**Background**
We are a start-up that supplies test equipment to university marine laboratories. Their researchers want to see how instruments, cranes and antennas behave on a moving ship without going to sea. They need a six-axis motion platform that replays recorded ship motion under the equipment. Two laboratories are waiting for the first machines.

**Goals**
- Carry 500 kg and accelerate it at up to 2 m/s².
- From mid-height, each motion alone: heave 300 mm in all, surge and sway ±250 mm, roll and pitch ±18°, yaw ±30°.
- Heave at 150 mm/s; roll and pitch at 15°/s.
- Run for two hours without a pause.
- Hold its position when the power fails.
- Offer a flat mounting face of at least 1.1 × 0.95 m. Users' frames bolt down with M12 screws.
- At its lowest, the face is no more than 1.3 m above the floor, for loading by hand crane.

**Constraints**
- Twenty machines a year; the first two are due in six months.
- Build cost of at most €25,000 without the control cabinet.
- The base fits a floor area of 2.2 × 2.2 m, leads not counted. Moving parts may pass over its edge inside a fence.
- Mass under 700 kg without the cabinet.
- The laboratories' lift truck has forks 120 mm wide and 40 mm thick, 550 mm over their outsides. It must be able to carry the machine.
- Concrete floors, not quite level, that take M16 anchors.
- A technician of 100 kg may stand on the base while loading.
- Dry indoor air, 10 to 35 °C.
- Servo drives and controller stand in a separate cabinet on three-phase mains. The platform plugs into it.

## Design

**What the sea asks of six legs**

The load comes first. Plate, joints and rods will add about 200 kg to the payload. With the plate level and low, each leg carries 700 × 11.8 / 6 / 0.855 = 1.6 kN, where 0.855 is the cosine of its lean. Tilted and shifted poses load the legs unevenly. I estimate 6 kN in the worst one, which is still to be tested.

Six driven axes can be stacked or set in parallel. A stack makes the lowest axis carry all the others, so I take six equal legs between base and plate. Cranks on gearmotors could drive them. For 300 mm of heave a crank needs at least 150 mm of radius, and 6 kN on that is 900 N·m, so six large low-play gearboxes would be needed. An electric cylinder turns the same force into a few newton metres at a small motor.

**Leg length, stroke and the 1.3 m face**

The lower pairs of joints stand 773 mm from the middle and 141 mm above the floor, the upper ones at 449 mm, turned by 60°. Each leg's two pins are 567 mm apart sideways and 934 mm in height when parked: √(567² + 934²) = 1,093 mm.

Sway is one of the motions that set the stroke. At mid-heave the height is 1,104 mm, and 250 mm of sway stretches one leg to √(1,104² + 817²) = 1,373 mm, or 281 mm of stroke. I choose 300 mm. I don't go much further: by my estimate, near 390 mm some mixes of leg lengths leave the plate unheld. A stop tube in each barrel makes that impossible and keeps piston and rod bush far apart.

A motor in line with the screw is the simplest drive, but it adds about 200 mm: 219 mm of motor and 40 mm of shaft, less the 58 mm of a belt drive. Added to the leg, that lifts the face to about 1.4 m. Taken out of the barrel, it halves the 389 mm between the middles of the rod's two guides at full stroke. So the motor folds back beside the barrel and drives by belt.

**Screw, belt and brake**

A trapezoidal screw holds its load by itself. At about 35% efficiency and the same gearing it would need 9 N·m for 6 kN, more than the 6 N·m of a 1.8 kW motor. A 25 × 5 ball screw at 85% gives 2π × 1.5 × 0.85 × 1,000 / 5 = 1,600 N for each N·m. That makes 9.6 kN rated and 28.8 kN at the motor's 18 N·m peak. Pulleys of 28 and 42 teeth turn the screw at 2,000 rpm, so the rod moves at 166 mm/s.

A ball screw runs backward under load, so each motor has an 8 N·m spring-applied brake. Holding 6 kN takes 6,000 × 0.005 / (2π × 1.5) = 3.2 N·m.

At peak the belt pulls 18 / 0.0223 = 810 N; its engaged teeth bear about 1,100 N. The motor slides 2 mm each way to tension it.

The screw's foot runs in one double-direction thrust bearing, rated 47 kN static. The ball nut is ordered with a static rating of at least 30 kN, so that the 28.8 kN peak doesn't dent its track. Treated as bare 45/33 mm rod over its full 1,393 mm, the leg buckles at about 150 kN. The barrel is an aluminium extrusion with an 80 mm bore and slots for two limit switches. These trip 5 mm outside the stroke, and rubber buffers follow 15 mm later.

**Twelve joints, one design**

Spherical rod ends tilt by about 15°, and the upper pins need 37°. I use universal joints: a fork, a 20 mm cross pin in bronze bushes, and a swivel shaft in two tapered roller bearings. All twelve share one block, shaft, pin and cover. The cost aim decides this, since one set-up then serves 240 pieces a year.

Every part must survive a stalled motor. At 28.8 kN the 30 mm journal bends with 28,800 × 47 / 2,651 = 510 MPa, so the shaft is toughened 42CrMo4. In service at 6 kN it sees 106 MPa.

The leg also needs freedom to twist. I let the rod turn with its nut instead of adding a bearing. The greatest twist of 51° shifts the length by 51 / 360 × 5 = 0.7 mm, and the controller corrects it.

**A tray for forks and uneven floors**

A 20 mm steel plate as base would weigh 3.06 × 0.020 × 7,850 = 480 kg. Top plate, motors and barrels alone take another 200 kg, which leaves 20 kg for joints, screws and all the rest within 700 kg. I weld an octagonal tray from 60 × 60 × 3 and 80 × 40 × 3 hollow sections.

Two runners leave a passage 616 mm wide. Nine flat ties, 80 × 10 mm, cross it 50 mm above the floor. If only four of them rest on the forks, each sees 736 N × 93 mm at either end, or 51 MPa. A 3 mm deck covers the tray.

Three milled seats carry the lower joints in pairs. An M16 anchor passes each seat and a tube foot under it, where shims level the tray. The seats are drilled after welding, so weld distortion doesn't move the joints.

The top is a 10 mm steel plate on three wedge-shaped pads. Its twelve M12 threads lie round the pads, where the plate is best supported.

**How twenty a year are made**

At this volume, and with six months to the first machines, I avoid casting tools. Frame tubes are sawn, sheets laser-cut, joints and cylinder parts turned and milled. Motors, screws, bearings, belts, seals and plugs are bought.

**Leads, assembly and care**

Each leg's power, encoder and limit leads gather in one sleeve, which is clipped to the tray with slack for the leg's swing and ends in one plug for the cabinet.

Joints and cylinders are built on the bench. The ball nut never leaves its screw. The lower joints go on the tray, then the legs, then the upper joints in a jig, and last the plate. Each leg has six grease nipples. The belt case's cover comes off with the leg in place, so the belt can be tensioned and the motor changed. A new belt also needs the lower pin, foot fork and spacer off. The plate must be propped first, because the brake holds the leg through the belt.

**Check against the brief**

- Payload 500 kg at 2 m/s²: to be tested. An estimated 6 kN takes 3.7 N·m, and speeding up the rotor (50 J at 3,000 rpm) at 2 m/s² along the leg about 3.8 more. That is above the rated 6 N·m and below the 18 peak, so the effective torque over recorded ship motion is to be calculated.
- Heave: met, 338 mm. Surge and sway: met, about ±310 and ±280 mm. Roll and pitch: met, ±21°. Yaw: met, ±36°. These maxima can't be combined.
- Heave speed: met, 182 mm/s at the top, where it is slowest. Roll and pitch rate: met; 15°/s moves an upper joint at 119 mm/s, within the legs' 166.
- Two-hour runs: to be tested for motor and screw temperature in air at 35 °C, and after a cold start at 10 °C.
- Holding without power: to be tested; each brake's 8 N·m stands against an estimated 3.2 N·m. A broken belt frees its leg, and a raised plate can then drop on whoever is under it. So a spring keeps the fence's gate locked, without power too. To open it, the controller lowers the parked legs 5 mm further, onto their lower limit switches, and releases the lock only when all six switches and all six encoders agree. From there a freed leg sinks only 15 mm to its buffer. A handle on the gate's inner side opens it at any time, which also stops the machine, so nobody can be locked in with the moving legs. Safe access to a plate stuck higher is missed: it must be propped before anyone goes under it, and the model has no prop. Still to be worked out are props that reach a level plate 1,104 to 1,442 mm above the deck, and a tilted one, that can be set from outside the plate's edge and that bear up to 700 × 9.81 = 6,900 N each, and where the tray can carry them.
- Mounting face: size met, 1,220 × 1,060 mm with M12 threads; how flat the 10 mm plate stays under 500 kg has to be worked out. Lowest height: met, 1,177 mm.
- Base: met, 1,900 × 1,830 mm, and about 30 mm more for the clips.
- Mass: about 600 kg estimated; to be weighed.
- Lift truck: met, 616 mm wide and 50 mm high.
- Floor: three M16 anchors with shims fit it; the pull on each in the worst pose isn't calculated yet.
- Technician on the deck: to be tested beside its openings.
- Dry indoor air: met with paint, anodising and blackened steel; blackening would not stand damp.
- Cost: not costed. Shared joints, hollow sections and parts cut from stock serve it.
- Twenty a year, and two in six months: delivery of the barrel's extrusion, which may need its own die, and of screws and motors is to be confirmed.

Weak spots still open: at the drive's peak the front swivel bearing just reaches its static rating, its preload not counted. A peak pull also puts about 25 kN on each front screw of a joint block. An M8 screw of class 8.8 yields at about 640 × 36.6 = 23 kN, so the blocks' screws are ordered in class 12.9. With a leg upright, the same peak bends each of the two cross tubes under the first seat with 28.8 × 117 / 522 × 432 = 2,800 N·m. On a modulus of about 12,000 mm³ that is some 230 MPa, about the yield of S235, if the anchor's help is left out. Before release, either the drives' peak must be limited, or these tubes need a thicker wall and the joints a stronger front bearing. By estimate the rod forks clear their blocks by 4 mm at the limit switches and by 0.7 mm with all six legs at their buffers. They touch if all six buffers are pressed in by 3 mm in the worst mix. The buffers give up to 10 mm, so the forks must be relieved where they pass the blocks.

design.py (build123d, millimetres) builds the pieces and their assembly, and ends with product, the parts list, where each made piece names the folder of its shop programs. Its other words: bodies: what moves as one, the first standing still; joins: how the copies of a body hold; joints: a tree, each at 0 in the pose drawn; stops: copies that meet at the end of a range; loops: pins that close a linkage; couples: gears, screws, belts and cables; cables: drawn only; order: each copy with the way it comes from, and how far; show: about six seconds of the product at work; carries: the load of its use; yearly: how many are made in a year; spec: the ratings, loads, sizes and flows of such a product; drives: what moves each axis; tools: tool points with their payload; unit: two parts of one bought reducer or screw; tolerances: datums, sizes and fits that matter, by piece. Part 1 of 3:

FILE: design.py
"""Six-axis Stewart motion platform: six fold-back servo cylinders between a welded tray and a steel plate."""

import math

from build123d import *


# ---------------------------------------------------------------- layout of the six legs
STATIONS = (0, 120, 240)  # lower stations; the upper ones stand 60 degrees on
LOWER_RADIUS, LOWER_HALF, LOWER_Z = 773, 72, 141  # centre of a lower universal joint
UPPER_RADIUS, UPPER_HALF, UPPER_Z = 449, 66, 1075  # centre of an upper universal joint
UPPER_DIP = 15  # the upper swivels dip outward
# The legs are drawn parked, at their shortest. Every mix of leg lengths is safe; with a stroke of 390 some mixes would leave the plate unheld (a singular pose).
STROKE = 300
RESERVE, OVERRUN = 5, 15  # from each end of the stroke to its limit switch, and on to the buffer; relay and brake stop full speed in 11
LEAD = 5  # ball screw 25 x 5

# ---------------------------------------------------------------- tray
TRAY_X, TRAY_Y, TRAY_CORNER = 950, 915, 457  # half length, half width, cut of the corners
RIM_W, RIM_H, FOOT = 40, 80, 60  # hollow sections 80 x 40 and 60 x 60
TUBE_WALL, TUBE_R, VENT = 3, 5, 5
MITRE = 22.5
VENTED = ("rim_front", "runner", "bearer", "corner_bearer")  # every closed run of tube has a vent
FORK_GAP = 308  # half the passage for a lift truck
BEARER_Y, CORNER_BEARER_Y = 378, 685
TIE_W, TIE_T = 80, 10  # flat bars across the passage: they carry the deck, and the tray on a lift truck
TIE_YS = (-845, -610, -BEARER_Y, -150, 0, 150, BEARER_Y, 610, 845)  # the outer two carry the deck's edge and reach under the rim
DECK_T, DECK_GAP = 3, 1
DECK_SEAM = 360  # two sheets, since the laser's table is 1250 wide
OPENING_X, OPENING_YS, OPENING = 795, (-350, 470), 210  # square corner and legs of the triangular openings
DECK_HOLE = 6
DECK_HOLES = [(-436 + 256 * i, y) for y in (-BEARER_Y, 516) for i in range(5)] + [(-55, -750 + 286 * i) for i in range(6)] + [(435, -464 + 286 * i) for i in range(4)]
SEAT_IN, SEAT_OUT, SEAT_W, SEAT_GAP = 800, 900, 280, 6
ANCHOR_RADIUS, ANCHOR_HOLE, ANCHOR_FOOT_D = 862, 18, 38  # an M16 floor anchor passes each seat between its blocks; shims under its foot level the tray

# ---------------------------------------------------------------- top
PLATE_X, PLATE_Y, PLATE_T, PLATE_R = 1220, 1060, 10, 10
PAD_IN, PAD_OUT, PAD_W, PAD_T = 325, 450, 280, 45
PAD_SCREWS = [(r, s * UPPER_HALF) for r in (380, 430) for s in (-1, 1)]  # M10
PAD_PINS, PAD_PIN_D, PAD_PIN_L, PAD_PIN_DEPTH = [(432, s * 122) for s in (-1, 1)], 10, 24, 15  # dowels; their holes are drilled and reamed through plate and pad, screwed together
PAYLOAD_HOLES = [(r, s * t) for r, t in ((390, 190), (220, 100)) for s in (-1, 1)]  # M12 round each pad

# ---------------------------------------------------------------- universal joint; sizes run from the crossing of its axes
BLOCK_FRONT, BLOCK_BACK, BLOCK_W, BLOCK_TOP, BLOCK_BASE, BLOCK_BEVEL = 42, 124, 68, 35, 46, 10
FLANGE_W, FLANGE_T = 108, 12
BLOCK_NOSE = 4  # chamfer of the block's front edge, which the fork passes at full tilt
BLOCK_SCREWS = [(x, y) for x in (56, 108) for y in (-44, 44)]
BLOCK_DOWELS = [(82, -44), (82, 44)]
# The swivel bears the motor's peak of 28.8 kN square to its axis: 58 kN on the front bearing (C0 58.8 kN), 510 MPa in the journal.
TAPER_BORE, TAPER_D, TAPER_W, CUP_W, CUP_SHOULDER, CONE_SHOULDER = 30, 55, 20, 16, 48, 38  # tapered roller bearings 33006, back to back
SEAL_BORE, SEAL_D, SEAL_W = 50, 58, 4  # sealing ring 50 x 58 x 4; it passes over the head
FRONT_TAPER_AT, REAR_TAPER_AT, SHAFT_END, JOURNAL_R = 47, 95, 123, 1
END_COVER_D, END_COVER_T, END_COVER_THREAD, END_COVER_PITCH, END_COVER_SPIGOT = 66, 3, 60, 1, 8  # a plug M60 x 1, short enough to come out beside the rim
END_COVER_ROOM, END_COVER_CIRCLE = 47, 53  # room for the shaft's nut; circle of the pin spanner's holes
HEAD_R, HEAD_W, HEAD_TIP, FLAT_END = 22, 26, 21.5, 36
PIN_D, PIN_PLAY, PIN_HEAD_D, PIN_HEAD_T = 20, 0.04, 28, 4
BUSH_D, BUSH_L, BUSH_FLANGE_D, BUSH_FLANGE_T = 24, 12, 32, 1.85
FORK_W, FORK_T, FORK_SLOT, FORK_RECESS_D, FORK_SPAN = 60, 45, 30, 28.5, 52  # span: between the floors of the two recesses
FORK_THROAT, FORK_BASE = 43, 56  # rod fork
ROD_FORK_T = 40  # it passes its block in every mix of leg lengths up to the buffers
FORK_THREAD, FORK_STUD = 36, 42  # M36 x 1.5
FOOT_THROAT, FOOT_FILLET, FOOT_PLATE_L, FOOT_PLATE_W, FOOT_PLATE_T = 36, 4, 70, 110, 14  # foot fork
FOOT_SCREWS = [(x, y) for x in (-20, 20) for y in (-46, 46)]
FOOT_DOWELS = [(0, -46), (0, 46)]

# ---------------------------------------------------------------- cylinder; heights run along the leg from the lower pin
COVER_Z, COVER_T, CASE_H = 56, 10, 48
CASE_IN, CASE_OUT, CASE_W, CASE_R = -50, 172, 116, 4
CASE_POCKET_R, CASE_POCKET_H, PULLEY_ROOM, PULLEY_WAY, BARREL_SCREW_SEAT = 35, 38, 76, 54, 43
COVER_SPLIT, COVER_GAP, BELT_WAY = 32, 0.4, 66  # the cover ends beside the foot fork and comes off with the leg in place
COVER_SCREWS = [(x, s * y) for x, y in ((44, 50), (112, 47)) for s in (-1, 1)]
FOOT_SPACER_SCREWS = [(-42, s * 49) for s in (-1, 1)]
DOWEL_WAY = 6.3  # the foot fork's dowels pass freely through the spacer
MOTOR_X, TENSION = 112, 2  # centres of a 400 mm belt; the motor slides this far each way
NUT_POCKET_L, NUT_POCKET_W, NUT_POCKET_H, NUT_POCKET_R = 21, 13.2, 12, 3.5  # a nut that lies on the cover still meets its screw
BARREL, BARREL_L, BARREL_R, BARREL_BORE = 95, 830, 7, 80
TIE_HOLES = [(x, y) for x in (-36, 36) for y in (-36, 36)]  # M8 on the square that ISO 15552 gives an 80 mm bore
TIE_THREAD = 24
RIB_PITCH, RIB_COUNT, RIB_DEPTH, GROOVE_AT, GROOVE_W, GROOVE_DEPTH = 4, 14, 0.5, 34, 3, 1.5
SLOT_AT, SLOT_MOUTH, SLOT_W, SLOT_LIP, SLOT_DEPTH, SWITCH_L = 16, 4.6, 6.5, 1.5, 5, 30  # T-slots for the limit switches
SWITCH_REACH = 5  # a switch trips this far before the magnet's middle is under it
BREATHER_DOWN = 15
BARREL_SEAT_D, BARREL_SEAT_L = 80.6, 24  # bored with each end face, for the spigots
CORNER_D = 128  # turned corners of the bearing housing and the front cap
SPIGOT_D = BARREL_SEAT_D - 0.06
HOUSING_H, HOUSING_PILOT_D, HOUSING_PILOT_H, HOUSING_SPIGOT_H = 26, 60, 5, 22
THRUST_BORE, THRUST_D, THRUST_W, THRUST_SHOULDER, THRUST_AT = 20, 52, 28, 43, 10  # ZKLN 2052-2RS: two rows back to back, preloaded and sealed, C0 47 kN
LOCKNUT_D, LOCKNUT_H, LOCKNUT_ROOM, THRUST_SHOULDER_H = 32, 10, 50, 8  # precision locknut ZM 20: it carries the leg's whole pull
SPACER_D, SPACER_H = 28, 11  # brings the locknut's locking screws out of the housing
RETAINER_THREAD, RETAINER_H, RETAINER_HOLES, RETAINER_SET_AT = 55, 12, 45, 43.5  # M55 x 1.5, locked by an M5 set screw
# Each buffer, NBR of 90 Shore A between metal faces, takes the rotor's 50 J in 8 mm, and the motor's peak thrust in 10.
BUFFER_D, BUFFER_BORE, BUFFER_T, BUFFER_STEP, BUFFER_GIVE = 78, 58, 20, 3, 10
TOP_BUFFER_BORE = 52
SCREW_D, SCREW_COLLAR_D, SCREW_COLLAR_H, PULLEY_SEAT, TIP_BORE, TIP_D, TIP_W = 25, 30, 8, 16, 12, 24, 6
NUT_D, NUT_L, NUT_FLANGE_D, NUT_FLANGE_T, NUT_FLATS, NUT_CIRCLE = 40, 51, 62, 10, 48, 51  # DIN 69051 nut 25 x 5
NUT_ANGLES = (-45, 0, 45, 135, 180, 225)
PISTON_D, PISTON_SKIRT, PISTON_SKIRT_BORE, PISTON_BODY, PISTON_STEP_D, PISTON_H = 78, 27, 63, 42, 72, 123
HOOK_D, HOOK_DEPTH, HOOK_AT = 6.5, 5, 34  # holes in piston and rod for hook spanners DIN 1810 B
PISTON_VENTS, PISTON_VENT_D = [(0, -27), (0, 27)], 5  # the air passes the piston beside the nut's flats
MAGNET_H, GUIDE_H, GUIDE_PLAY, PISTON_SET_AT = 5, 50, 0.4, 88  # the play leaves the acetal room to warm
GALLERY_AT, GALLERY_W, GALLERY_D = 59, 6, 77  # with the leg parked, this groove in the guide ring leads from the barrel's nipple to the ball nut
ROD_D, ROD_BORE, ROD_PLAY = 45, 33, 0.08
ROD_THREAD, ROD_THREAD_L, ROD_SET_DOWN = 42, 46, 12  # M42 x 1.5
DOG_D, DOG_HOLE, DOG_DEPTH = 4, 4.2, 2.5  # the set screws' dog points lock both threads of the rod
FINE, RELIEF = 1.5, 4  # pitch of the large threads, and the width of their reliefs
CAP_H, CAP_BOSS_D, CAP_BOSS_H, CAP_SINK = 24, 70, 6, 5
CAP_SPIGOT_H, CAP_NECK_H, ROD_BUSH_D, ROD_BUSH_L, WIPER_D, WIPER_H = 10, 20, 52, 45, 55, 7
CAP_NIPPLE_AT = 18  # between bush and wiper
STOP_D, STOP_BORE, STOP_SEAT = 72, 48, 64
BELT_PITCH, BELT_W, BELT_BACK, PITCH_LINE = 5, 25, 1.7, 0.57  # HTD 5M
# Stalled at 18 N m the belt pulls 810 N, and 12 teeth in mesh bear 1100; at speed the rotor's own inertia takes most of that torque.
MOTOR_TEETH, SCREW_TEETH, PULLEY_H, PULLEY_FLANGE = 28, 42, 30, 2
PULLEY_Z = 72

# ---------------------------------------------------------------- motor: 110 flange, pilot 95, four holes 9 on a circle of 130, shaft 19 ordered 40 long
MOTOR, MOTOR_FLANGE_T, MOTOR_BODY, MOTOR_BRAKE, MOTOR_L = 110, 12, 131, 179, 219
MOTOR_BEVEL, ENCODER_W, ENCODER_BEVEL, ENCODER_SCREW_CIRCLE = 22, 94, 18, 103
MOTOR_PILOT_D, MOTOR_PILOT_H, MOTOR_SHAFT_D, MOTOR_SHAFT_L, MOTOR_JOURNAL = 95, 5, 19, 40, 25
MOTOR_HOLES = [(x, y) for x in (-46, 46) for y in (-46, 46)]
POWER_SOCKET, ENCODER_SOCKET = (76, 109), (49, 200)  # out from the motor's axis, up from its flange
SOCKET_D, SOCKET_L = 22, 10
PLUG_D, PLUG_TUBE, PLUG_REACH, PLUG_BEND, PLUG_DROP, BOOT_L = 28, 22, 53, 15, 38, 34
PLUG_TURN = 22  # the encoder's lead passes beside the power plug
POWER_CABLE, ENCODER_CABLE, SWITCH_CABLE, LIMIT_CABLE, SLEEVE = 10, 7, 3, 4, 21
SPLITTER_T, SPLITTER_W, SPLITTER_H, SPLITTER_Z, SPLITTER_THREAD = 14, 46, 18, 100, 7  # the limit switches plug into it, on the belt case's inner end
SWITCH_PLUG_D, SWITCH_PLUG_L, SWITCH_SOCKET_L = 10, 30, 6  # M8 x 1
SADDLE, SADDLE_OUT, SADDLE_AT = 16, 4, (60, 98)  # holds the splitter's lead on the side of the belt case
HOOD_L, HOOD_W, HOOD_H, HOOD_NECK = 70, 73, 43, 25  # size 10 B
CLIP_W, CLIP_T, CLIP_ARM = 15, 2, 22  # DIN 3016 clips behind the tray
STUD_L, STUD_FOOT_D, STUD_FOOT_T = 12, 14, 2  # M6 weld studs
EARTH_CABLE, LUG_L, LUG_T = 4, 22, 1

# ---------------------------------------------------------------- screws and fits
CLEAR = {4: 4.5, 5: 5.5, 6: 6.6, 8: 9, 10: 11}
PITCH = {4: 0.7, 5: 0.8, 6: 1, 8: 1.25, 10: 1.5, 12: 1.75}
CAP_HEAD = {4: 7, 5: 8.5, 6: 10, 8: 13}
KEY = {4: 3, 5: 4, 6: 5, 8: 6, 10: 8}
SUNK_HEAD = 2.24  # ISO 10642: head over thread
COUNTERBORE, DOWEL, LEAD_IN, TIGHT = 14, 6, 0.5, 0.04
DOWEL_SLIP = 6.1  # a pair of dowels is pressed into one piece, and slips into reamed holes of this size in the other
SPANNER_D = 4  # holes for a pin spanner
NIPPLE, NIPPLE_L, NIPPLE_THREAD, GREASE_WAY, GREASE_GROOVE_W, GREASE_GROOVE_DEPTH = 6, 6, 9, 4, 3, 0.7  # flush grease nipples M6, and their ways

# ---------------------------------------------------------------- sizes that follow
SIDE_X, SIDE_Y = TRAY_X - TRAY_CORNER, TRAY_Y - TRAY_CORNER
OCTAGON = [(-SIDE_X, TRAY_Y), (SIDE_X, TRAY_Y), (TRAY_X, SIDE_Y), (TRAY_X, -SIDE_Y), (SIDE_X, -TRAY_Y), (-SIDE_X, -TRAY_Y), (-TRAY_X, -SIDE_Y), (-TRAY_X, SIDE_Y)]
CORNER_L = TRAY_CORNER * math.sqrt(2)
BEARER_X = FORK_GAP + FOOT
TUBES = {  # width, height, length of the long edge, mitres
    "rim_front": (RIM_W, RIM_H, 2 * SIDE_X, MITRE, MITRE),
    "rim_side": (RIM_W, RIM_H, 2 * SIDE_Y, MITRE, MITRE),
    "rim_corner": (RIM_W, RIM_H, CORNER_L, MITRE, MITRE),
    "foot_side": (FOOT, FOOT, 2 * SIDE_Y, MITRE, MITRE),
    "foot_corner": (FOOT, FOOT, CORNER_L, MITRE, MITRE),
    "foot_stub": (FOOT, FOOT, SIDE_X - FORK_GAP, 45, MITRE),
    "runner": (FOOT, FOOT, 2 * TRAY_Y, 45, 45),
    "bearer": (FOOT, FOOT, TRAY_X - FOOT - BEARER_X, 0, 0),
    "corner_bearer": (FOOT, FOOT, TRAY_X + SIDE_Y - FOOT * math.sqrt(2) - (CORNER_BEARER_Y - FOOT / 2) - BEARER_X, 0, 45),
}
SEAT_T = LOWER_Z - BLOCK_BASE - FOOT
DIP = math.radians(UPPER_DIP)
PLATE_Z = UPPER_Z + BLOCK_BASE / math.cos(DIP) - (PAD_OUT - UPPER_RADIUS) * math.tan(DIP) + PAD_T
CASE_Z = COVER_Z + COVER_T
HOUSING_Z = CASE_Z + CASE_H
BARREL_Z = HOUSING_Z + HOUSING_H
CAP_Z = BARREL_Z + BARREL_L
THRUST_Z = HOUSING_Z + THRUST_AT
LOWER_BUFFER_Z = BARREL_Z + HOUSING_SPIGOT_H
OVERTRAVEL = RESERVE + OVERRUN
PISTON_Z = LOWER_BUFFER_Z + BUFFER_T + OVERTRAVEL
NUT_Z = PISTON_Z + PISTON_SKIRT - NUT_FLANGE_T
ROD_Z = PISTON_Z + PISTON_H
TIP_Z = NUT_Z + NUT_L + STROKE + OVERTRAVEL + 2 * BUFFER_GIVE
STOP_Z = ROD_Z + STROKE + OVERTRAVEL + BUFFER_T
STOP_L = CAP_Z - CAP_SPIGOT_H - STOP_Z
CLIP_OUT = SLEEVE / 2 + CLIP_T + 0.5
UP = (Align.CENTER, Align.CENTER, Align.MIN)
DOWN = (Align.CENTER, Align.CENTER, Align.MAX)


class Leg:
    """The frames of one leg. A joint's frame has X along its swivel, toward the block; a fork's has Y along its pin."""

    def __init__(self, station, side):
        below, above = Rot(Z=station), Rot(Z=station + 60 * side)
        self.station, self.side = station, side
        self.lower_block = below * Pos(LOWER_RADIUS, side * LOWER_HALF, LOWER_Z)
        self.upper_block = above * Pos(UPPER_RADIUS, -side * UPPER_HALF, UPPER_Z) * Rot(Y=180 + UPPER_DIP)
        self.foot, self.top = self.lower_block.position, self.upper_block.position
        self.length, self.axis = (self.top - self.foot).length, (self.top - self.foot).normalized()
        self.lower_swivel, self.upper_swivel = Plane(self.lower_block).x_dir, Plane(self.upper_block).x_dir
        self.lower_pin, self.upper_pin = (self.axis.cross(swivel).normalized() for swivel in (self.lower_swivel, self.upper_swivel))
        self.barrel = Plane(self.foot, self.lower_pin.cross(self.axis), self.axis).location
        self.rod = Plane(self.foot, self.upper_pin.cross(self.axis), self.axis).location
        self.lower_shaft = Plane(self.foot, self.lower_pin.cross(self.lower_swivel), self.lower_swivel).location
        self.upper_shaft = Plane(self.top, self.upper_pin.cross(self.upper_swivel), self.upper_swivel).location
        self.motor = self.barrel * Pos(MOTOR_X, 0, HOUSING_Z)


LEGS = [Leg(station, side) for station in STATIONS for side in (-1, 1)]
ROD_L = round(LEGS[0].length - FORK_BASE - ROD_Z, 2)  # from the piston to the fork


# ---------------------------------------------------------------- helpers
def broken(corners):
    """The points of an outline; a third number chamfers that corner."""
    points = []
    for k, corner in enumerate(corners):
        here = Vector(corner[:2])
        if len(corner) == 2:
            points.append(corner)
            continue
        for other in (corners[k - 1], corners[(k + 1) % len(corners)]):
            cut = here + (Vector(other[:2]) - here).normalized() * corner[2]
            points.append((cut.X, cut.Y))
    return points


def half_section(corners):
    """A sketch in the XZ plane from (diameter, height) or (diameter, height, chamfer), to be revolved about Z."""
    with BuildSketch(Plane.XZ) as sketch:
        Polygon(*broken([(c[0] / 2, *c[1:]) for c in corners]), align=None)
    return sketch.sketch


def ring_section(bore, outside, height, edge=LEAD_IN):
    return [(bore, 0, edge), (outside, 0, edge), (outside, height, edge), (bore, height, edge)]


def turned(corners):
    with BuildPart() as part:
        revolve(half_section(corners), Axis.Z)
    return part.part


def drilled(d, depth):
    """A blind hole down from z = 0, with the point of a 118 degree drill."""
    return turned([(0, 0), (d, 0), (d, -depth), (0, -depth - 0.3 * d)])


def tapped(d, depth, pitches=3):
    """A blind tapped hole down from z = 0: the thread, and the core hole some pitches deeper with the drill's point."""
    core, end = round(d - PITCH[d] + 0.001, 1), depth + pitches * PITCH[d]
    return turned([(0, 0), (d, 0), (d, -depth), (core, -depth), (core, -end), (0, -end - 0.18 * core)])


def greased_bush(corners):
    """A turned bush with a grease groove along its bore, toward +X."""
    bore, length = min(c[0] for c in corners), max(c[1] for c in corners)
    with BuildPart() as bush:
        revolve(half_section(corners), Axis.Z)
        Box(bore / 2 + GREASE_GROOVE_DEPTH, GREASE_GROOVE_W, length, align=(Align.MIN, Align.CENTER, Align.MIN), mode=Mode.SUBTRACT)
    return bush.part


def circle_points(diameter, angles):
    return [(diameter / 2 * math.cos(math.radians(a)), diameter / 2 * math.sin(math.radians(a))) for a in angles]


def spun(points, angle):
    return [tuple(Vector(p).rotate(Axis.Z, angle))[:2] for p in points]


def bevelled_square(width, bevel):
    return broken([(x * width / 2, y * width / 2, bevel) for x, y in ((1, -1), (1, 1), (-1, 1), (-1, -1))])


NUT_SCREWS = circle_points(NUT_CIRCLE, NUT_ANGLES)


# ---------------------------------------------------------------- tray
def mitred_tube(name):
    """A hollow section along X with its long edge on y = 0; some have a vent for the welding gases in the wall at z = 0."""
    width, height, length, start, end = TUBES[name]
    with BuildPart() as tube:
        with BuildSketch(Plane.YZ):
            with Locations((-width / 2, height / 2)):
                RectangleRounded(width, height, TUBE_R)
                RectangleRounded(width - 2 * TUBE_WALL, height - 2 * TUBE_WALL, TUBE_R - TUBE_WALL, mode=Mode.SUBTRACT)
        extrude(amount=length)
        for x, turn in ((0, start), (length, 180 - end)):
            split(bisect_by=Plane((x, 0, 0), z_dir=Vector(1, 0, 0).rotate(Axis.Z, turn)), keep=Keep.TOP)
        if name in VENTED:
            with Locations((length / 2, -width / 2, 0)):
                Cylinder(VENT / 2, 2 * TUBE_WALL + 2, mode=Mode.SUBTRACT)
    return tube.part


def make_rim_front():
    return mitred_tube("rim_front")


def make_rim_side():
    return mitred_tube("rim_side")


def make_rim_corner():
    return mitred_tube("rim_corner")


def make_foot_side():
    return mitred_tube("foot_side")


def make_foot_corner():
    return mitred_tube("foot_corner")


def make_foot_stub():
    return mitred_tube("foot_stub")


def make_runner():
    return mitred_tube("runner")


def make_bearer():
    return mitred_tube("bearer")


def make_corner_bearer():
    return mitred_tube("corner_bearer")


def make_tie():
    with BuildPart() as tie:
        Box(2 * FORK_GAP, TIE_W, TIE_T)
    return tie.part


def deck_sheet(keep):
    """The deck lies inside the rim on the ledge of the lower tier, and leaves the three seats free."""
    with BuildPart() as deck:
        with BuildSketch():
            Polygon(*OCTAGON[::-1], align=None)
            offset(amount=-RIM_W - DECK_GAP, kind=Kind.INTERSECTION)
            with PolarLocations(SEAT_IN - SEAT_GAP, len(STATIONS)):
                Rectangle(TRAY_X - SEAT_IN, SEAT_W + 2 * SEAT_GAP, align=(Align.MIN, Align.CENTER), mode=Mode.SUBTRACT)
            for y in OPENING_YS:
                corners = [(OPENING_X, y), (OPENING_X, y - math.copysign(OPENING, y)), (OPENING_X - OPENING, y)]
                Polygon(*(corners if y < 0 else corners[::-1]), align=None, mode=Mode.SUBTRACT)
            with Locations(*DECK_HOLES):
                Circle(DECK_HOLE / 2, mode=Mode.SUBTRACT)
            with Locations((0, DECK_SEAM)):
                Rectangle(2 * TRAY_X, 2 * TRAY_Y, align=(Align.CENTER, keep), mode=Mode.INTERSECT)
        extrude(amount=DECK_T)
    return deck.part


def make_front_deck():
    return deck_sheet(Align.MAX)


def make_rear_deck():
    return deck_sheet(Align.MIN)


SEAT_MID = (SEAT_IN + SEAT_OUT) / 2
SEAT_SCREWS, SEAT_DOWELS = ([(LOWER_RADIUS + x - SEAT_MID, s * LOWER_HALF + y) for s in (-1, 1) for x, y in holes] for holes in (BLOCK_SCREWS, BLOCK_DOWELS))
BLOCK_THREAD, DOWEL_DEPTH = 15, 10


def make_seat():
    with BuildPart() as seat:
        Box(SEAT_OUT - SEAT_IN, SEAT_W, SEAT_T, align=DOWN)
        with Locations(*SEAT_SCREWS):
            add(tapped(8, BLOCK_THREAD), mode=Mode.SUBTRACT)
        with Locations(*SEAT_DOWELS):
            add(drilled(DOWEL_SLIP, DOWEL_DEPTH + 1), mode=Mode.SUBTRACT)
        with Locations((ANCHOR_RADIUS - SEAT_MID, 0)):
            Hole(ANCHOR_HOLE / 2)
    return seat.part


def make_anchor_foot():
    """Stands between seat and floor, round the anchor."""
    with BuildPart() as foot:
        Cylinder(ANCHOR_FOOT_D / 2, FOOT, align=UP)
        Hole(ANCHOR_HOLE / 2)
    return foot.part


# ---------------------------------------------------------------- top
UPPER_STATIONS = [station + 60 for station in STATIONS]
PAD_MID = (PAD_IN + PAD_OUT) / 2
PAD_FACE = Pos(UPPER_RADIUS - PAD_MID, 0, UPPER_Z - PLATE_Z) * Rot(Y=180 + UPPER_DIP) * Pos(Z=-BLOCK_BASE)  # the slope, above the joints' centres
PAD_BLOCK_SCREWS, PAD_DOWELS = ([(x, s * UPPER_HALF + y) for s in (-1, 1) for x, y in holes] for holes in (BLOCK_SCREWS, BLOCK_DOWELS))
PAD_HOLES, PAD_PIN_HOLES = ([(r - PAD_MID, t) for r, t in holes] for holes in (PAD_SCREWS, PAD_PINS))
PAD_THREAD, PAD_RUN_OUT = 14, 2  # the wedge's thin end leaves two pitches under the tap


def make_pad():
    """A wedge under the plate for two joint blocks."""
    with BuildPart() as pad:
        Box(PAD_OUT - PAD_IN, PAD_W, PAD_T, align=DOWN)
        split(bisect_by=Plane(PAD_FACE), keep=Keep.BOTTOM)
        with Locations(*[PAD_FACE * Pos(hole) for hole in PAD_BLOCK_SCREWS]):
            add(tapped(8, BLOCK_THREAD, PAD_RUN_OUT), mode=Mode.SUBTRACT)
        with Locations(*[PAD_FACE * Pos(hole) for hole in PAD_DOWELS]):
            Hole(DOWEL_SLIP / 2, DOWEL_DEPTH)
        with Locations(*PAD_HOLES):
            add(tapped(10, PAD_THREAD), mode=Mode.SUBTRACT)
        with Locations(*PAD_PIN_HOLES):
            add(drilled(PAD_PIN_D, PAD_PIN_DEPTH + 1), mode=Mode.SUBTRACT)
    return pad.part


PLATE_SCREWS, PLATE_PINS, PLATE_TAPS = ([p for angle in UPPER_STATIONS for p in spun(holes, angle)] for holes in (PAD_SCREWS, PAD_PINS, PAYLOAD_HOLES))


def make_top_plate():
    with BuildPart() as plate:
        with BuildSketch():
            RectangleRounded(PLATE_X, PLATE_Y, PLATE_R)
        extrude(amount=PLATE_T)
        with Locations(*[(x, y, PLATE_T) for x, y in PLATE_SCREWS]):
            CounterSinkHole(CLEAR[10] / 2, SUNK_HEAD * 10 / 2, counter_sink_angle=90)
        with Locations(*PLATE_PINS):
            Hole(PAD_PIN_D / 2)
        with Locations(*PLATE_TAPS):
            Hole(12 / 2)
    return plate.part


# ---------------------------------------------------------------- universal joint
BLOCK_OUTLINE = [(FLANGE_W / 2, -BLOCK_BASE), (FLANGE_W / 2, FLANGE_T - BLOCK_BASE), (BLOCK_W / 2, FLANGE_T - BLOCK_BASE), (BLOCK_W / 2, BLOCK_TOP, BLOCK_BEVEL)]
BLOCK_OUTLINE += [(-c[0], *c[1:]) for c in BLOCK_OUTLINE[::-1]]
REAR_TAPER_END = REAR_TAPER_AT + TAPER_W
SEAL_END, CUP_BORE = BLOCK_FRONT + LEAD_IN + SEAL_W, TAPER_D - 0.02  # N7
BLOCK_THREAD_END, BLOCK_NIPPLE_AT = BLOCK_BACK - END_COVER_SPIGOT, (FRONT_TAPER_AT + REAR_TAPER_END) / 2
BLOCK_BORES = [(END_COVER_THREAD, BLOCK_BACK), (END_COVER_THREAD, BLOCK_THREAD_END), (END_COVER_THREAD + 0.6, BLOCK_THREAD_END), (END_COVER_THREAD + 0.6, BLOCK_THREAD_END - RELIEF),
               (CUP_BORE, BLOCK_THREAD_END - RELIEF, LEAD_IN), (CUP_BORE, REAR_TAPER_AT), (CUP_SHOULDER, REAR_TAPER_AT), (CUP_SHOULDER, FRONT_TAPER_AT + TAPER_W),
               (CUP_BORE, FRONT_TAPER_AT + TAPER_W), (CUP_BORE, SEAL_END, LEAD_IN), (SEAL_D, SEAL_END), (SEAL_D, BLOCK_FRONT + LEAD_IN), (SEAL_D + 2 * LEAD_IN, BLOCK_FRONT)]


def make_joint_block():
    """Flat-backed housing of a swivel. A cup is pressed in from each end against the shoulder between them, where the grease comes in."""
    with BuildPart() as block:
        with BuildSketch(Plane.YZ.offset(BLOCK_FRONT)):
            Polygon(*broken(BLOCK_OUTLINE), align=None)
        extrude(amount=BLOCK_BACK - BLOCK_FRONT)
        split(bisect_by=Plane((BLOCK_FRONT + BLOCK_NOSE, 0, BLOCK_TOP), z_dir=(1, 0, -1)), keep=Keep.TOP)
        with Locations(Plane.YZ):
            add(turned([(0, BLOCK_BACK), *BLOCK_BORES, (0, BLOCK_FRONT)]), mode=Mode.SUBTRACT)
        with Locations((BLOCK_NIPPLE_AT, 0, BLOCK_TOP)):
            Hole(NIPPLE / 2, BLOCK_TOP)
        for holes, d in ((BLOCK_SCREWS, CLEAR[8]), (BLOCK_DOWELS, DOWEL)):
            with Locations(*holes):
                Hole(d / 2)
    return block.part


JOURNAL, REAR_JOURNAL = TAPER_BORE + 0.02, TAPER_BORE - 0.02  # the front cone is pressed on; the rear one slides, and the nut sets the preload
SHAFT_THREAD, CENTRE_HOLE = TAPER_BORE, 4  # M30 x 1.5 for a KM6 nut
SWIVEL_SHANK = [(2 * HEAD_R, FLAT_END), (SEAL_BORE, BLOCK_FRONT), (SEAL_BORE, SEAL_END), (CONE_SHOULDER, SEAL_END), (CONE_SHOULDER, FRONT_TAPER_AT), (JOURNAL, FRONT_TAPER_AT),
                (JOURNAL, FRONT_TAPER_AT + TAPER_W), (REAR_JOURNAL, FRONT_TAPER_AT + TAPER_W + 1), (REAR_JOURNAL, REAR_TAPER_END - RELIEF),
                (SHAFT_THREAD - 2.4, REAR_TAPER_END - RELIEF), (SHAFT_THREAD - 2.4, REAR_TAPER_END - 1), (SHAFT_THREAD, REAR_TAPER_END - 1), (SHAFT_THREAD, SHAFT_END, 1), (0, SHAFT_END)]


def make_swivel_shaft():
    """A ball head with two flats and the cross bore, a cone that leads the seal onto its land, and the shank. The nipple in the head's tip feeds the gap between the pin's bushes."""
    with BuildPart() as shaft:
        with BuildSketch(Plane.XZ) as section:
            with BuildLine():
                CenterArc((0, 0), HEAD_R, -90, 90)
                Polyline((HEAD_R, 0), *broken([(c[0] / 2, *c[1:]) for c in SWIVEL_SHANK]), (0, -HEAD_R))
            make_face()
            fillet(section.vertices().sort_by_distance((JOURNAL / 2, FRONT_TAPER_AT, 0))[0], JOURNAL_R)
        revolve(axis=Axis.Z)
        split(bisect_by=Plane.XY.offset(-HEAD_TIP), keep=Keep.TOP)
        with Locations(*[(0, s * (HEAD_W / 2 + HEAD_R / 2), FLAT_END) for s in (-1, 1)]):
            Box(3 * HEAD_R, HEAD_R, 3 * HEAD_R, align=DOWN, mode=Mode.SUBTRACT)
        with Locations(Plane.XZ):
            Hole(BUSH_D / 2)
        Cylinder(NIPPLE / 2, HEAD_R, align=DOWN, mode=Mode.SUBTRACT)
        with Locations((0, 0, SHAFT_END)):
            Cone(0, CENTRE_HOLE / 2, CENTRE_HOLE / 2 * math.sqrt(3), align=DOWN, mode=Mode.SUBTRACT)
    return shaft.part


BUSH_BORE = PIN_D + TIGHT  # pressing it in closes it to the pin's size
PIN_BUSH = [(BUSH_BORE, 0, 0.4), (BUSH_FLANGE_D, 0), (BUSH_FLANGE_D, BUSH_FLANGE_T), (BUSH_D + TIGHT, BUSH_FLANGE_T), (BUSH_D + TIGHT, BUSH_FLANGE_T + BUSH_L, LEAD_IN), (BUSH_BORE, BUSH_FLANGE_T + BUSH_L, 0.4)]
END_COVER_RELIEF, END_COVER_NECK = 1.6, END_COVER_THREAD - 1.6
END_COVER = [(0, 0), (END_COVER_ROOM, 0), (END_COVER_ROOM, -END_COVER_SPIGOT), (END_COVER_THREAD, -END_COVER_SPIGOT, 0.6), (END_COVER_THREAD, -END_COVER_RELIEF),
             (END_COVER_NECK, -END_COVER_RELIEF), (END_COVER_NECK, 0), (END_COVER_D, 0), (END_COVER_D, END_COVER_T, 0.4), (0, END_COVER_T)]
END_COVER_HOLES, END_COVER_HOLE_DEPTH = circle_points(END_COVER_CIRCLE, (0, 180)), 3
PIN_L, PIN_THREAD = FORK_SPAN - 0.2, 19
CROSS_PIN = [(0, -PIN_HEAD_T), (PIN_HEAD_D, -PIN_HEAD_T, LEAD_IN), (PIN_HEAD_D, 0), (PIN_D - 1, 0), (PIN_D - 1, 2), (PIN_D - PIN_PLAY, 2), (PIN_D - PIN_PLAY, PIN_L, 1), (0, PIN_L)]
END_WASHER = [(CLEAR[6], 0), (PIN_HEAD_D, 0), (PIN_HEAD_D, PIN_HEAD_T, LEAD_IN), (SUNK_HEAD * 6, PIN_HEAD_T), (CLEAR[6], PIN_HEAD_T - (SUNK_HEAD * 6 - CLEAR[6]) / 2)]


def make_pin_bush():
    return greased_bush(PIN_BUSH)


def make_end_cover():
    """Keeps the grease in, and carries no load."""
    with BuildPart() as cover:
        revolve(half_section(END_COVER), Axis.Z)
        with Locations(*[(x, y, END_COVER_T) for x, y in END_COVER_HOLES]):
            add(drilled(SPANNER_D, END_COVER_HOLE_DEPTH), mode=Mode.SUBTRACT)
    return cover.part


def make_cross_pin():
    with BuildPart() as pin:
        revolve(half_section(CROSS_PIN), Axis.Z)
        with Locations((0, 0, PIN_L)):
            add(tapped(6, PIN_THREAD), mode=Mode.SUBTRACT)
    return pin.part


def make_end_washer():
    return turned(END_WASHER)


def fork_blank(length, thickness):
    """The eyes of a fork round the origin, on a bar that reaches up Z, with the reamed hole and recesses for the pin."""
    with BuildPart() as blank:
        with BuildSketch(Plane.XZ):
            Circle(thickness / 2)
            Rectangle(thickness, length, align=(Align.CENTER, Align.MIN))
        extrude(amount=FORK_W / 2, both=True)
        with Locations(Plane.XZ.offset(FORK_W / 2), Plane.ZX.offset(FORK_W / 2)):
            CounterBoreHole(PIN_D / 2, FORK_RECESS_D / 2, (FORK_W - FORK_SPAN) / 2)
    return blank.part


FORK_STUD_END = FORK_BASE + FORK_STUD
FORK_SHANK = [(0, FORK_BASE), (FORK_THREAD - 2.4, FORK_BASE), (FORK_THREAD - 2.4, FORK_BASE + RELIEF), (FORK_THREAD, FORK_BASE + RELIEF), (FORK_THREAD, FORK_STUD_END, 1.2), (0, FORK_STUD_END)]


def make_rod_fork():
    with BuildPart() as fork:
        add(fork_blank(FORK_BASE, ROD_FORK_T))
        with BuildSketch(Plane.YZ):
            SlotOverall(2 * FORK_THROAT, FORK_SLOT, rotation=90)
        extrude(amount=ROD_FORK_T, both=True, mode=Mode.SUBTRACT)
        revolve(half_section(FORK_SHANK), Axis.Z)
        with Locations(Plane.YZ.offset(FORK_THREAD / 2) * Pos(Y=FORK_BASE + ROD_SET_DOWN)):
            add(drilled(DOG_HOLE, DOG_DEPTH), mode=Mode.SUBTRACT)
    return fork.part


def make_foot_fork():
    with BuildPart() as fork:
        add(fork_blank(COVER_Z, FORK_T))
        with BuildSketch(Plane.YZ):
            RectangleRounded(FORK_SLOT, 2 * FOOT_THROAT, FOOT_FILLET)
        extrude(amount=FORK_T, both=True, mode=Mode.SUBTRACT)
        with BuildSketch(Plane.XY.offset(COVER_Z)):
            RectangleRounded(FOOT_PLATE_L, FOOT_PLATE_W, CASE_R)
            for holes, d in ((FOOT_SCREWS, CLEAR[8]), (FOOT_DOWELS, DOWEL_SLIP)):
                with Locations(*holes):
                    Circle(d / 2, mode=Mode.SUBTRACT)
        extrude(amount=-FOOT_PLATE_T)
    return fork.part


# ---------------------------------------------------------------- belt case
CASE_MID, CASE_L = (CASE_IN + CASE_OUT) / 2, CASE_OUT - CASE_IN
MOTOR_SCREWS = [(MOTOR_X + x, y) for x, y in MOTOR_HOLES]
PILOT_RECESS_D, PILOT_RECESS_H = MOTOR_PILOT_D + 0.1, MOTOR_PILOT_H + 0.5
FOOT_THREAD, COVER_THREAD = 19, 13


def make_belt_case():
    """Milled from plate. The thrust passes from the bearing housing through its walls to the foot fork."""
    with BuildPart() as case:
        with BuildSketch():
            with Locations((CASE_MID, 0)):
                RectangleRounded(CASE_L, CASE_W, CASE_R)
            Circle(HOUSING_PILOT_D / 2, mode=Mode.SUBTRACT)
            with Locations(*TIE_HOLES):
                Circle(CLEAR[8] / 2, mode=Mode.SUBTRACT)
            with Locations(*MOTOR_SCREWS):
                SlotCenterToCenter(2 * TENSION, CLEAR[8], mode=Mode.SUBTRACT)
            with Locations((MOTOR_X, 0)):
                SlotCenterToCenter(2 * TENSION, PULLEY_WAY, mode=Mode.SUBTRACT)
        extrude(amount=CASE_H)
        with BuildSketch():  # room for the belt, and to slip it off the screw's pulley
            with Locations((MOTOR_X / 2, 0)):
                SlotCenterToCenter(MOTOR_X, 2 * CASE_POCKET_R)
            Circle(PULLEY_ROOM / 2)
        extrude(amount=CASE_POCKET_H, mode=Mode.SUBTRACT)
        with Locations(*TIE_HOLES):  # the heads of the barrel's screws lie above the belt
            Cylinder(COUNTERBORE / 2, BARREL_SCREW_SEAT, align=UP, mode=Mode.SUBTRACT)
        with BuildSketch():  # pockets that keep the motor's nuts from turning
            with Locations(*MOTOR_SCREWS):
                RectangleRounded(NUT_POCKET_L, NUT_POCKET_W, NUT_POCKET_R)
        extrude(amount=NUT_POCKET_H, mode=Mode.SUBTRACT)
        with BuildSketch(Plane.XY.offset(CASE_H)):  # guide of the motor's pilot
            with Locations((MOTOR_X, 0)):
                SlotCenterToCenter(2 * TENSION, PILOT_RECESS_D)
        extrude(amount=-PILOT_RECESS_H, mode=Mode.SUBTRACT)
        for holes, d, depth in ((FOOT_SCREWS, 8, FOOT_THREAD), (COVER_SCREWS + FOOT_SPACER_SCREWS, 6, COVER_THREAD)):
            with Locations(*[Pos(hole) * Rot(X=180) for hole in holes]):
                add(tapped(d, depth), mode=Mode.SUBTRACT)
        with Locations(*FOOT_DOWELS):
            Cylinder(DOWEL / 2, DOWEL_DEPTH, align=UP, mode=Mode.SUBTRACT)
        with Locations(Pos(CASE_IN, 0, SPLITTER_Z - CASE_Z) * Rot(Y=-90)):
            add(tapped(4, SPLITTER_THREAD), mode=Mode.SUBTRACT)
    return case.part


def make_foot_spacer():
    """Lies between belt case and foot fork. Its cut-out, open toward the cover, leaves room under the screw's pulley."""
    with BuildPart() as spacer:
        with BuildSketch():
            with Locations((CASE_MID, 0)):
                RectangleRounded(CASE_L, CASE_W, CASE_R)
            with Locations((COVER_SPLIT, 0)):
                Rectangle(CASE_L, CASE_W, align=(Align.MAX, Align.CENTER), mode=Mode.INTERSECT)
                SlotCenterToCenter(2 * COVER_SPLIT, BELT_WAY, mode=Mode.SUBTRACT)
            for holes, d in ((FOOT_SCREWS, CLEAR[8]), (FOOT_SPACER_SCREWS, CLEAR[6]), (FOOT_DOWELS, DOWEL_WAY)):
                with Locations(*holes):
                    Circle(d / 2, mode=Mode.SUBTRACT)
        extrude(amount=COVER_T)
    return spacer.part


def make_case_cover():
    """Carries no thrust. With it off, belt, motor pulley and the motor's nuts lie open."""
    with BuildPart() as cover:
        with BuildSketch():
            with Locations((CASE_MID, 0)):
                RectangleRounded(CASE_L, CASE_W, CASE_R)
            with Locations((COVER_SPLIT + COVER_GAP, 0)):
                Rectangle(CASE_L, CASE_W, align=(Align.MIN, Align.CENTER), mode=Mode.INTERSECT)
            with Locations(*COVER_SCREWS):
                Circle(CLEAR[6] / 2, mode=Mode.SUBTRACT)
        extrude(amount=COVER_T)
    return cover.part


# ---------------------------------------------------------------- cylinder
def barrel_outline():
    """The extruded section: four ribbed faces between two grooves each, and two T-slots in the face that looks inward."""
    half, points = BARREL / 2, []
    for turn in (0, 90, 180, 270):
        ribs = [(half - RIB_DEPTH * (k % 2), (k - RIB_COUNT) * RIB_PITCH / 2) for k in range(2 * RIB_COUNT + 1)]
        if turn == 180:
            flank = [(half, SLOT_MOUTH / 2), (half - SLOT_LIP, SLOT_MOUTH / 2), (half - SLOT_LIP, SLOT_W / 2), (half - SLOT_DEPTH, SLOT_W / 2)]
            slot = [(x, -SLOT_AT - y) for x, y in flank] + [(x, -SLOT_AT + y) for x, y in flank[::-1]]
            side = [p for p in ribs if p[1] <= -SLOT_AT - RIB_PITCH] + slot + [p for p in ribs if RIB_PITCH - SLOT_AT <= p[1] < 0]
            ribs = side + [(half, 0)] + [(x, -y) for x, y in side[::-1]]
        groove = [(half, GROOVE_AT - GROOVE_W / 2), (half - GROOVE_DEPTH, GROOVE_AT - GROOVE_W / 4), (half - GROOVE_DEPTH, GROOVE_AT + GROOVE_W / 4), (half, GROOVE_AT + GROOVE_W / 2)]
        points += spun([(half, -half), *[(x, -y) for x, y in groove[::-1]], *ribs, *groove], turn)
    return points


BARREL_END = [(BARREL_BORE, BARREL_SEAT_L + 1), (BARREL_SEAT_D, BARREL_SEAT_L), (BARREL_SEAT_D, 1), (BARREL_SEAT_D + 1, 0)]  # the lead-in and seat at each end
BARREL_PORTS = [(1, BARREL_L - BREATHER_DOWN), (-1, PISTON_Z + GALLERY_AT - BARREL_Z)]  # side and height: the breather, and the ball nut's nipple


def make_barrel():
    with BuildPart() as barrel:
        with BuildSketch() as section:
            Polygon(*barrel_outline(), align=None)
            fillet(section.vertices().sort_by_distance((0, 0, 0))[-4:], BARREL_R)
            Circle(BARREL_BORE / 2, mode=Mode.SUBTRACT)
        extrude(amount=BARREL_L)
        with Locations(Location(), Pos(Z=BARREL_L) * Rot(X=180)):
            add(turned([*BARREL_END, (0, 0), (0, BARREL_SEAT_L + 1)]), mode=Mode.SUBTRACT)
        with Locations(*[end * Pos(hole) for end in (Rot(X=180), Pos(Z=BARREL_L)) for hole in TIE_HOLES]):
            add(tapped(8, TIE_THREAD), mode=Mode.SUBTRACT)
        with Locations(*[(side * BARREL / 2, 0, z) for side, z in BARREL_PORTS]):
            Cylinder(NIPPLE / 2, BARREL / 2, rotation=(0, 90, 0), mode=Mode.SUBTRACT)
    return barrel.part


HOUSING_SHOULDER = HOUSING_H + HOUSING_SPIGOT_H
HOUSING_TOP = HOUSING_SHOULDER + BUFFER_STEP
RETAINER_AT = THRUST_AT + THRUST_W
HOUSING_OUTSIDE = [(HOUSING_PILOT_D - 0.06, -HOUSING_PILOT_H, LEAD_IN), (HOUSING_PILOT_D - 0.06, 0), (CORNER_D, 0), (CORNER_D, HOUSING_H), (SPIGOT_D, HOUSING_H),
                   (SPIGOT_D, HOUSING_SHOULDER, 1), (BUFFER_BORE, HOUSING_SHOULDER), (BUFFER_BORE, HOUSING_TOP, LEAD_IN)]
HOUSING_INSIDE = [(RETAINER_THREAD, HOUSING_TOP), (RETAINER_THREAD, RETAINER_AT + RELIEF - 1), (RETAINER_THREAD + 0.6, RETAINER_AT + RELIEF - 1), (RETAINER_THREAD + 0.6, RETAINER_AT - 1),
                  (THRUST_D, RETAINER_AT - 1, LEAD_IN), (THRUST_D, THRUST_AT), (THRUST_SHOULDER, THRUST_AT), (THRUST_SHOULDER, THRUST_AT - THRUST_SHOULDER_H),
                  (LOCKNUT_ROOM, THRUST_AT - THRUST_SHOULDER_H), (LOCKNUT_ROOM, -HOUSING_PILOT_H)]


def make_bearing_housing():
    with BuildPart() as housing:
        revolve(half_section(HOUSING_OUTSIDE + HOUSING_INSIDE), Axis.Z)
        Box(BARREL, BARREL, 3 * HOUSING_TOP, mode=Mode.INTERSECT)
        with Locations(*TIE_HOLES):
            Hole(CLEAR[8] / 2)
        with Locations((0, 0, RETAINER_SET_AT)):
            Cylinder(5 / 2, SPIGOT_D, rotation=(0, 90, 0), align=UP, mode=Mode.SUBTRACT)
    return housing.part


RETAINER = [(THRUST_SHOULDER, 0, 0.4), (RETAINER_THREAD, 0, 1), (RETAINER_THREAD, RETAINER_H, 1), (SCREW_COLLAR_D + 4, RETAINER_H, 0.4), (SCREW_COLLAR_D + 4, 3), (THRUST_SHOULDER, 3)]
SPANNER_HOLES, SPANNER_DEPTH = circle_points(RETAINER_HOLES, (0, 180)), 5


def make_retainer():
    """A threaded ring that clamps the outer ring of the thrust bearing; turned with a pin spanner."""
    with BuildPart() as ring:
        revolve(half_section(RETAINER), Axis.Z)
        with Locations(*[(x, y, RETAINER_H) for x, y in SPANNER_HOLES]):
            add(drilled(SPANNER_D, SPANNER_DEPTH), mode=Mode.SUBTRACT)
    return ring.part


THRUST_SPACER = ring_section(THRUST_BORE + 0.1, SPACER_D, SPACER_H, 0.4)


def make_thrust_spacer():
    return turned(THRUST_SPACER)


def rubber_ring(outside, bore):
    with BuildPart() as ring:
        Cylinder(outside / 2, BUFFER_T, align=UP)
        Hole(bore / 2)
    return ring.part


def make_buffer():
    """On the bearing housing; the piston's skirt meets it."""
    return rubber_ring(BUFFER_D, BUFFER_BORE)


def make_top_buffer():
    """On the stop tube; the piston's crown meets it."""
    return rubber_ring(STOP_D, TOP_BUFFER_BORE)


PISTON_THREAD_END = PISTON_H - ROD_THREAD_L - 1
PISTON_OUTSIDE = [(PISTON_D, 0, LEAD_IN), (PISTON_D, PISTON_BODY), (PISTON_STEP_D, PISTON_BODY), (PISTON_STEP_D, PISTON_H, LEAD_IN)]
PISTON_INSIDE = [(ROD_THREAD, PISTON_H), (ROD_THREAD, PISTON_THREAD_END), (ROD_THREAD + 0.6, PISTON_THREAD_END), (ROD_THREAD + 0.6, PISTON_THREAD_END - RELIEF),
                 (NUT_D, PISTON_THREAD_END - RELIEF), (NUT_D, PISTON_SKIRT, LEAD_IN), (PISTON_SKIRT_BORE, PISTON_SKIRT), (PISTON_SKIRT_BORE, 0, LEAD_IN)]
NUT_THREAD = 13

def make_piston():
    with BuildPart() as piston:
        revolve(half_section(PISTON_OUTSIDE + PISTON_INSIDE), Axis.Z)
        with Locations(*[Pos(x, y, PISTON_SKIRT) * Rot(X=180) for x, y in NUT_SCREWS]):
            add(tapped(6, NUT_THREAD), mode=Mode.SUBTRACT)
        with Locations(*PISTON_VENTS):
            Hole(PISTON_VENT_D / 2)
        with Locations((0, 0, PISTON_SET_AT)):
            Cylinder(6 / 2, PISTON_D, rotation=(0, 90, 0), align=UP, mode=Mode.SUBTRACT)
        with Locations((0, 0, GALLERY_AT)):  # on both sides, since the nut bolts on either way round
            Cylinder(GREASE_WAY / 2, PISTON_D, rotation=(0, 90, 0), mode=Mode.SUBTRACT)
        with Locations(Pos(PISTON_D / 2, 0, HOOK_AT) * Rot(Y=90)):
            add(drilled(HOOK_D, HOOK_DEPTH), mode=Mode.SUBTRACT)
    return piston.part


GUIDE_D, GUIDE_AT = BARREL_BORE - GUIDE_PLAY, PISTON_BODY + MAGNET_H
GUIDE_HOLE_AT, GUIDE_GALLERY_AT = PISTON_SET_AT - GUIDE_AT, GALLERY_AT - GUIDE_AT
GUIDE_RING = ring_section(PISTON_STEP_D - 0.1, GUIDE_D, GUIDE_H, 1)


def make_guide_ring():
    """The piston's wear band. The head of the rod's set screw stands in its hole, which keeps the grease holes in line with the piston's."""
    with BuildPart() as ring:
        revolve(half_section(GUIDE_RING), Axis.Z)
        with Locations((0, 0, GUIDE_GALLERY_AT - GALLERY_W / 2)):
            add(turned([(GALLERY_D, 0), (BARREL_BORE, 0), (BARREL_BORE, GALLERY_W), (GALLERY_D, GALLERY_W)]), mode=Mode.SUBTRACT)
        with Locations((0, 0, GUIDE_GALLERY_AT)):
            Cylinder(GREASE_WAY / 2, BARREL_BORE, rotation=(0, 90, 0), mode=Mode.SUBTRACT)
        with Locations((0, 0, GUIDE_HOLE_AT)):
            Cylinder(CLEAR[6] / 2, BARREL_BORE, rotation=(0, 90, 0), align=UP, mode=Mode.SUBTRACT)
    return ring.part


ROD_SOCKET = FORK_STUD + 2
ROD_OUTSIDE = [(ROD_THREAD, -ROD_THREAD_L, 1), (ROD_THREAD, -RELIEF), (ROD_THREAD - 2.4, -RELIEF), (ROD_THREAD - 2.4, 0), (ROD_D - ROD_PLAY, 0), (ROD_D - ROD_PLAY, ROD_L, 1)]
ROD_INSIDE = [(FORK_THREAD, ROD_L), (FORK_THREAD, ROD_L - ROD_SOCKET), (FORK_THREAD + 0.6, ROD_L - ROD_SOCKET), (FORK_THREAD + 0.6, ROD_L - ROD_SOCKET - RELIEF), (ROD_BORE, ROD_L - ROD_SOCKET - RELIEF), (ROD_BORE, -ROD_THREAD_L, 1)]
ROD_DOG_AT = PISTON_SET_AT - PISTON_H


def make_rod():
    """Both threads are tightened to 100 N m, against the screw's 27 at most, by two spanner holes that stay outside the wiper."""
    with BuildPart() as rod:
        revolve(half_section(ROD_OUTSIDE + ROD_INSIDE), Axis.Z)
        with Locations(Plane.XZ * Pos(Y=ROD_L - ROD_SET_DOWN)):
            Hole(HOOK_D / 2)
        for z, d in ((ROD_L - ROD_SET_DOWN, 6), (ROD_DOG_AT, DOG_HOLE)):
            with Locations((0, 0, z)):
                Cylinder(d / 2, ROD_D, rotation=(0, 90, 0), align=UP, mode=Mode.SUBTRACT)
    return rod.part


TIP_BARB, TIP_BARB_H = 0.35, 2
TIP_RING = [(TIP_D - 2 * TIP_BARB, -TIP_BARB_H, 0.8), (ROD_BORE - 0.5, -TIP_BARB_H, 1), (ROD_BORE - 0.5, TIP_W + 4, 1), (TIP_D - 4, TIP_W + 4), (TIP_D - 4, TIP_W),
            (TIP_D, TIP_W), (TIP_D, 0), (TIP_D - 2 * TIP_BARB, 0)]


def make_tip_ring():
    """Steadies the free end of the screw inside the rod. Its bearing snaps in behind a barb."""
    return turned(TIP_RING)


CAP_TOP, CAP_BOTTOM, CAP_NECK_D = CAP_H + CAP_BOSS_H, -CAP_SPIGOT_H - CAP_NECK_H, STOP_SEAT - 0.15
CAP_OUTSIDE = [(CAP_NECK_D, CAP_BOTTOM, 1), (CAP_NECK_D, -CAP_SPIGOT_H), (SPIGOT_D, -CAP_SPIGOT_H, 1), (SPIGOT_D, 0), (CORNER_D, 0), (CORNER_D, CAP_H), (CAP_BOSS_D, CAP_H), (CAP_BOSS_D, CAP_TOP, 1)]
CAP_INSIDE = [(WIPER_D, CAP_TOP, LEAD_IN), (WIPER_D, CAP_TOP - WIPER_H), (ROD_D + 1, CAP_TOP - WIPER_H), (ROD_D + 1, CAP_BOTTOM + ROD_BUSH_L), (ROD_BUSH_D, CAP_BOTTOM + ROD_BUSH_L), (ROD_BUSH_D, CAP_BOTTOM, LEAD_IN)]


def make_front_cap():
    with BuildPart() as cap:
        revolve(half_section(CAP_OUTSIDE + CAP_INSIDE), Axis.Z)
        Box(BARREL, BARREL, 3 * CAP_TOP, mode=Mode.INTERSECT)
        with Locations(*[(x, y, CAP_H) for x, y in TIE_HOLES]):
            CounterBoreHole(CLEAR[8] / 2, COUNTERBORE / 2, CAP_SINK)
        with Locations(Pos(-BARREL / 2, 0, CAP_NIPPLE_AT) * Rot(Y=-90)):
            CounterBoreHole((NIPPLE - PITCH[NIPPLE]) / 2, NIPPLE / 2, NIPPLE_THREAD, BARREL / 2)
    return cap.part


ROD_BUSH_TIGHT, ROD_BUSH_CLOSES = 0.09, 0.06  # pressing it in closes its bore to the rod's size
ROD_BUSH = ring_section(ROD_D + ROD_BUSH_CLOSES, ROD_BUSH_D + ROD_BUSH_TIGHT, ROD_BUSH_L, 0.8)


def make_rod_bush():
    return greased_bush(ROD_BUSH)


STOP_TUBE = [(STOP_BORE, -BUFFER_STEP), (TOP_BUFFER_BORE, -BUFFER_STEP, LEAD_IN), (TOP_BUFFER_BORE, 0), (STOP_D, 0), (STOP_D, STOP_L), (STOP_SEAT, STOP_L, LEAD_IN),
             (STOP_SEAT, STOP_L - CAP_NECK_H - 1), (STOP_BORE, STOP_L - CAP_NECK_H - 1)]


def make_stop_tube():
    """Ends the stroke short of any singular pose, while piston and bush still stand far apart. Its full face backs the top buffer."""
    return turned(STOP_TUBE)


# ---------------------------------------------------------------- bought parts
def hex_socket(d, depth):
    with BuildPart() as key:
        with BuildSketch():
            RegularPolygon(KEY[d] / 2, 6, major_radius=False)
        extrude(amount=-depth)
    return key.part


def make_cap_screw(d, length):
    with BuildPart() as screw:
        revolve(half_section([(0, -length), (d, -length, 0.6), (d, 0), (CAP_HEAD[d], 0), (CAP_HEAD[d], d, d / 12), (0, d)]), Axis.Z)
        with Locations((0, 0, d)):
            add(hex_socket(d, 0.55 * d), mode=Mode.SUBTRACT)
    return screw.part


def make_sunk_screw(d, length):
    with BuildPart() as screw:
        revolve(half_section([(0, -length), (d, -length, d / 10), (d, -(SUNK_HEAD - 1) * d / 2), (SUNK_HEAD * d, 0), (0, 0)]), Axis.Z)
        add(scale(hex_socket(d, 0.55 * d), 0.8, about=(0, 0, 0), mode=Mode.PRIVATE), mode=Mode.SUBTRACT)
    return screw.part


def make_set_screw(d, length):
    with BuildPart() as screw:
        revolve(half_section([(0, -length), (d, -length, d / 10), (d, 0), (0, 0)]), Axis.Z)
        add(scale(hex_socket(d, min(d, length) * 0.8), 0.6, about=(0, 0, 0), mode=Mode.PRIVATE), mode=Mode.SUBTRACT)
    return screw.part


def make_dog_screw(length, dog):
    """ISO 4028 M6."""
    with BuildPart() as screw:
        revolve(half_section([(0, -length), (DOG_D, -length), (DOG_D, dog - length), (6, dog - length), (6, 0), (0, 0)]), Axis.Z)
        add(hex_socket(4, 2), mode=Mode.SUBTRACT)
    return screw.part


def make_grease_nipple():
    """DIN 3405 A, with a funnel for a pointed nozzle; its ball valve is left off"""
    with BuildPart() as nipple:
        with BuildSketch():
            RegularPolygon(7 / 2, 6, major_radius=False)
        extrude(amount=3)
        Cylinder(NIPPLE / 2, NIPPLE_L, align=DOWN)
        with Locations((0, 0, 3)):
            CounterSinkHole(1, 2.5, counter_sink_angle=90)
    return nipple.part


def make_motor_nut():
    with BuildPart() as nut:
        with BuildSketch():
            RegularPolygon(13 / 2, 6, major_radius=False)
            Circle(8 / 2, mode=Mode.SUBTRACT)
        extrude(amount=6.8)
    return nut.part


def make_dowel(d, length):
    return turned([(0, 0), (d, 0, d / 10), (d, length, d / 10), (0, length)])
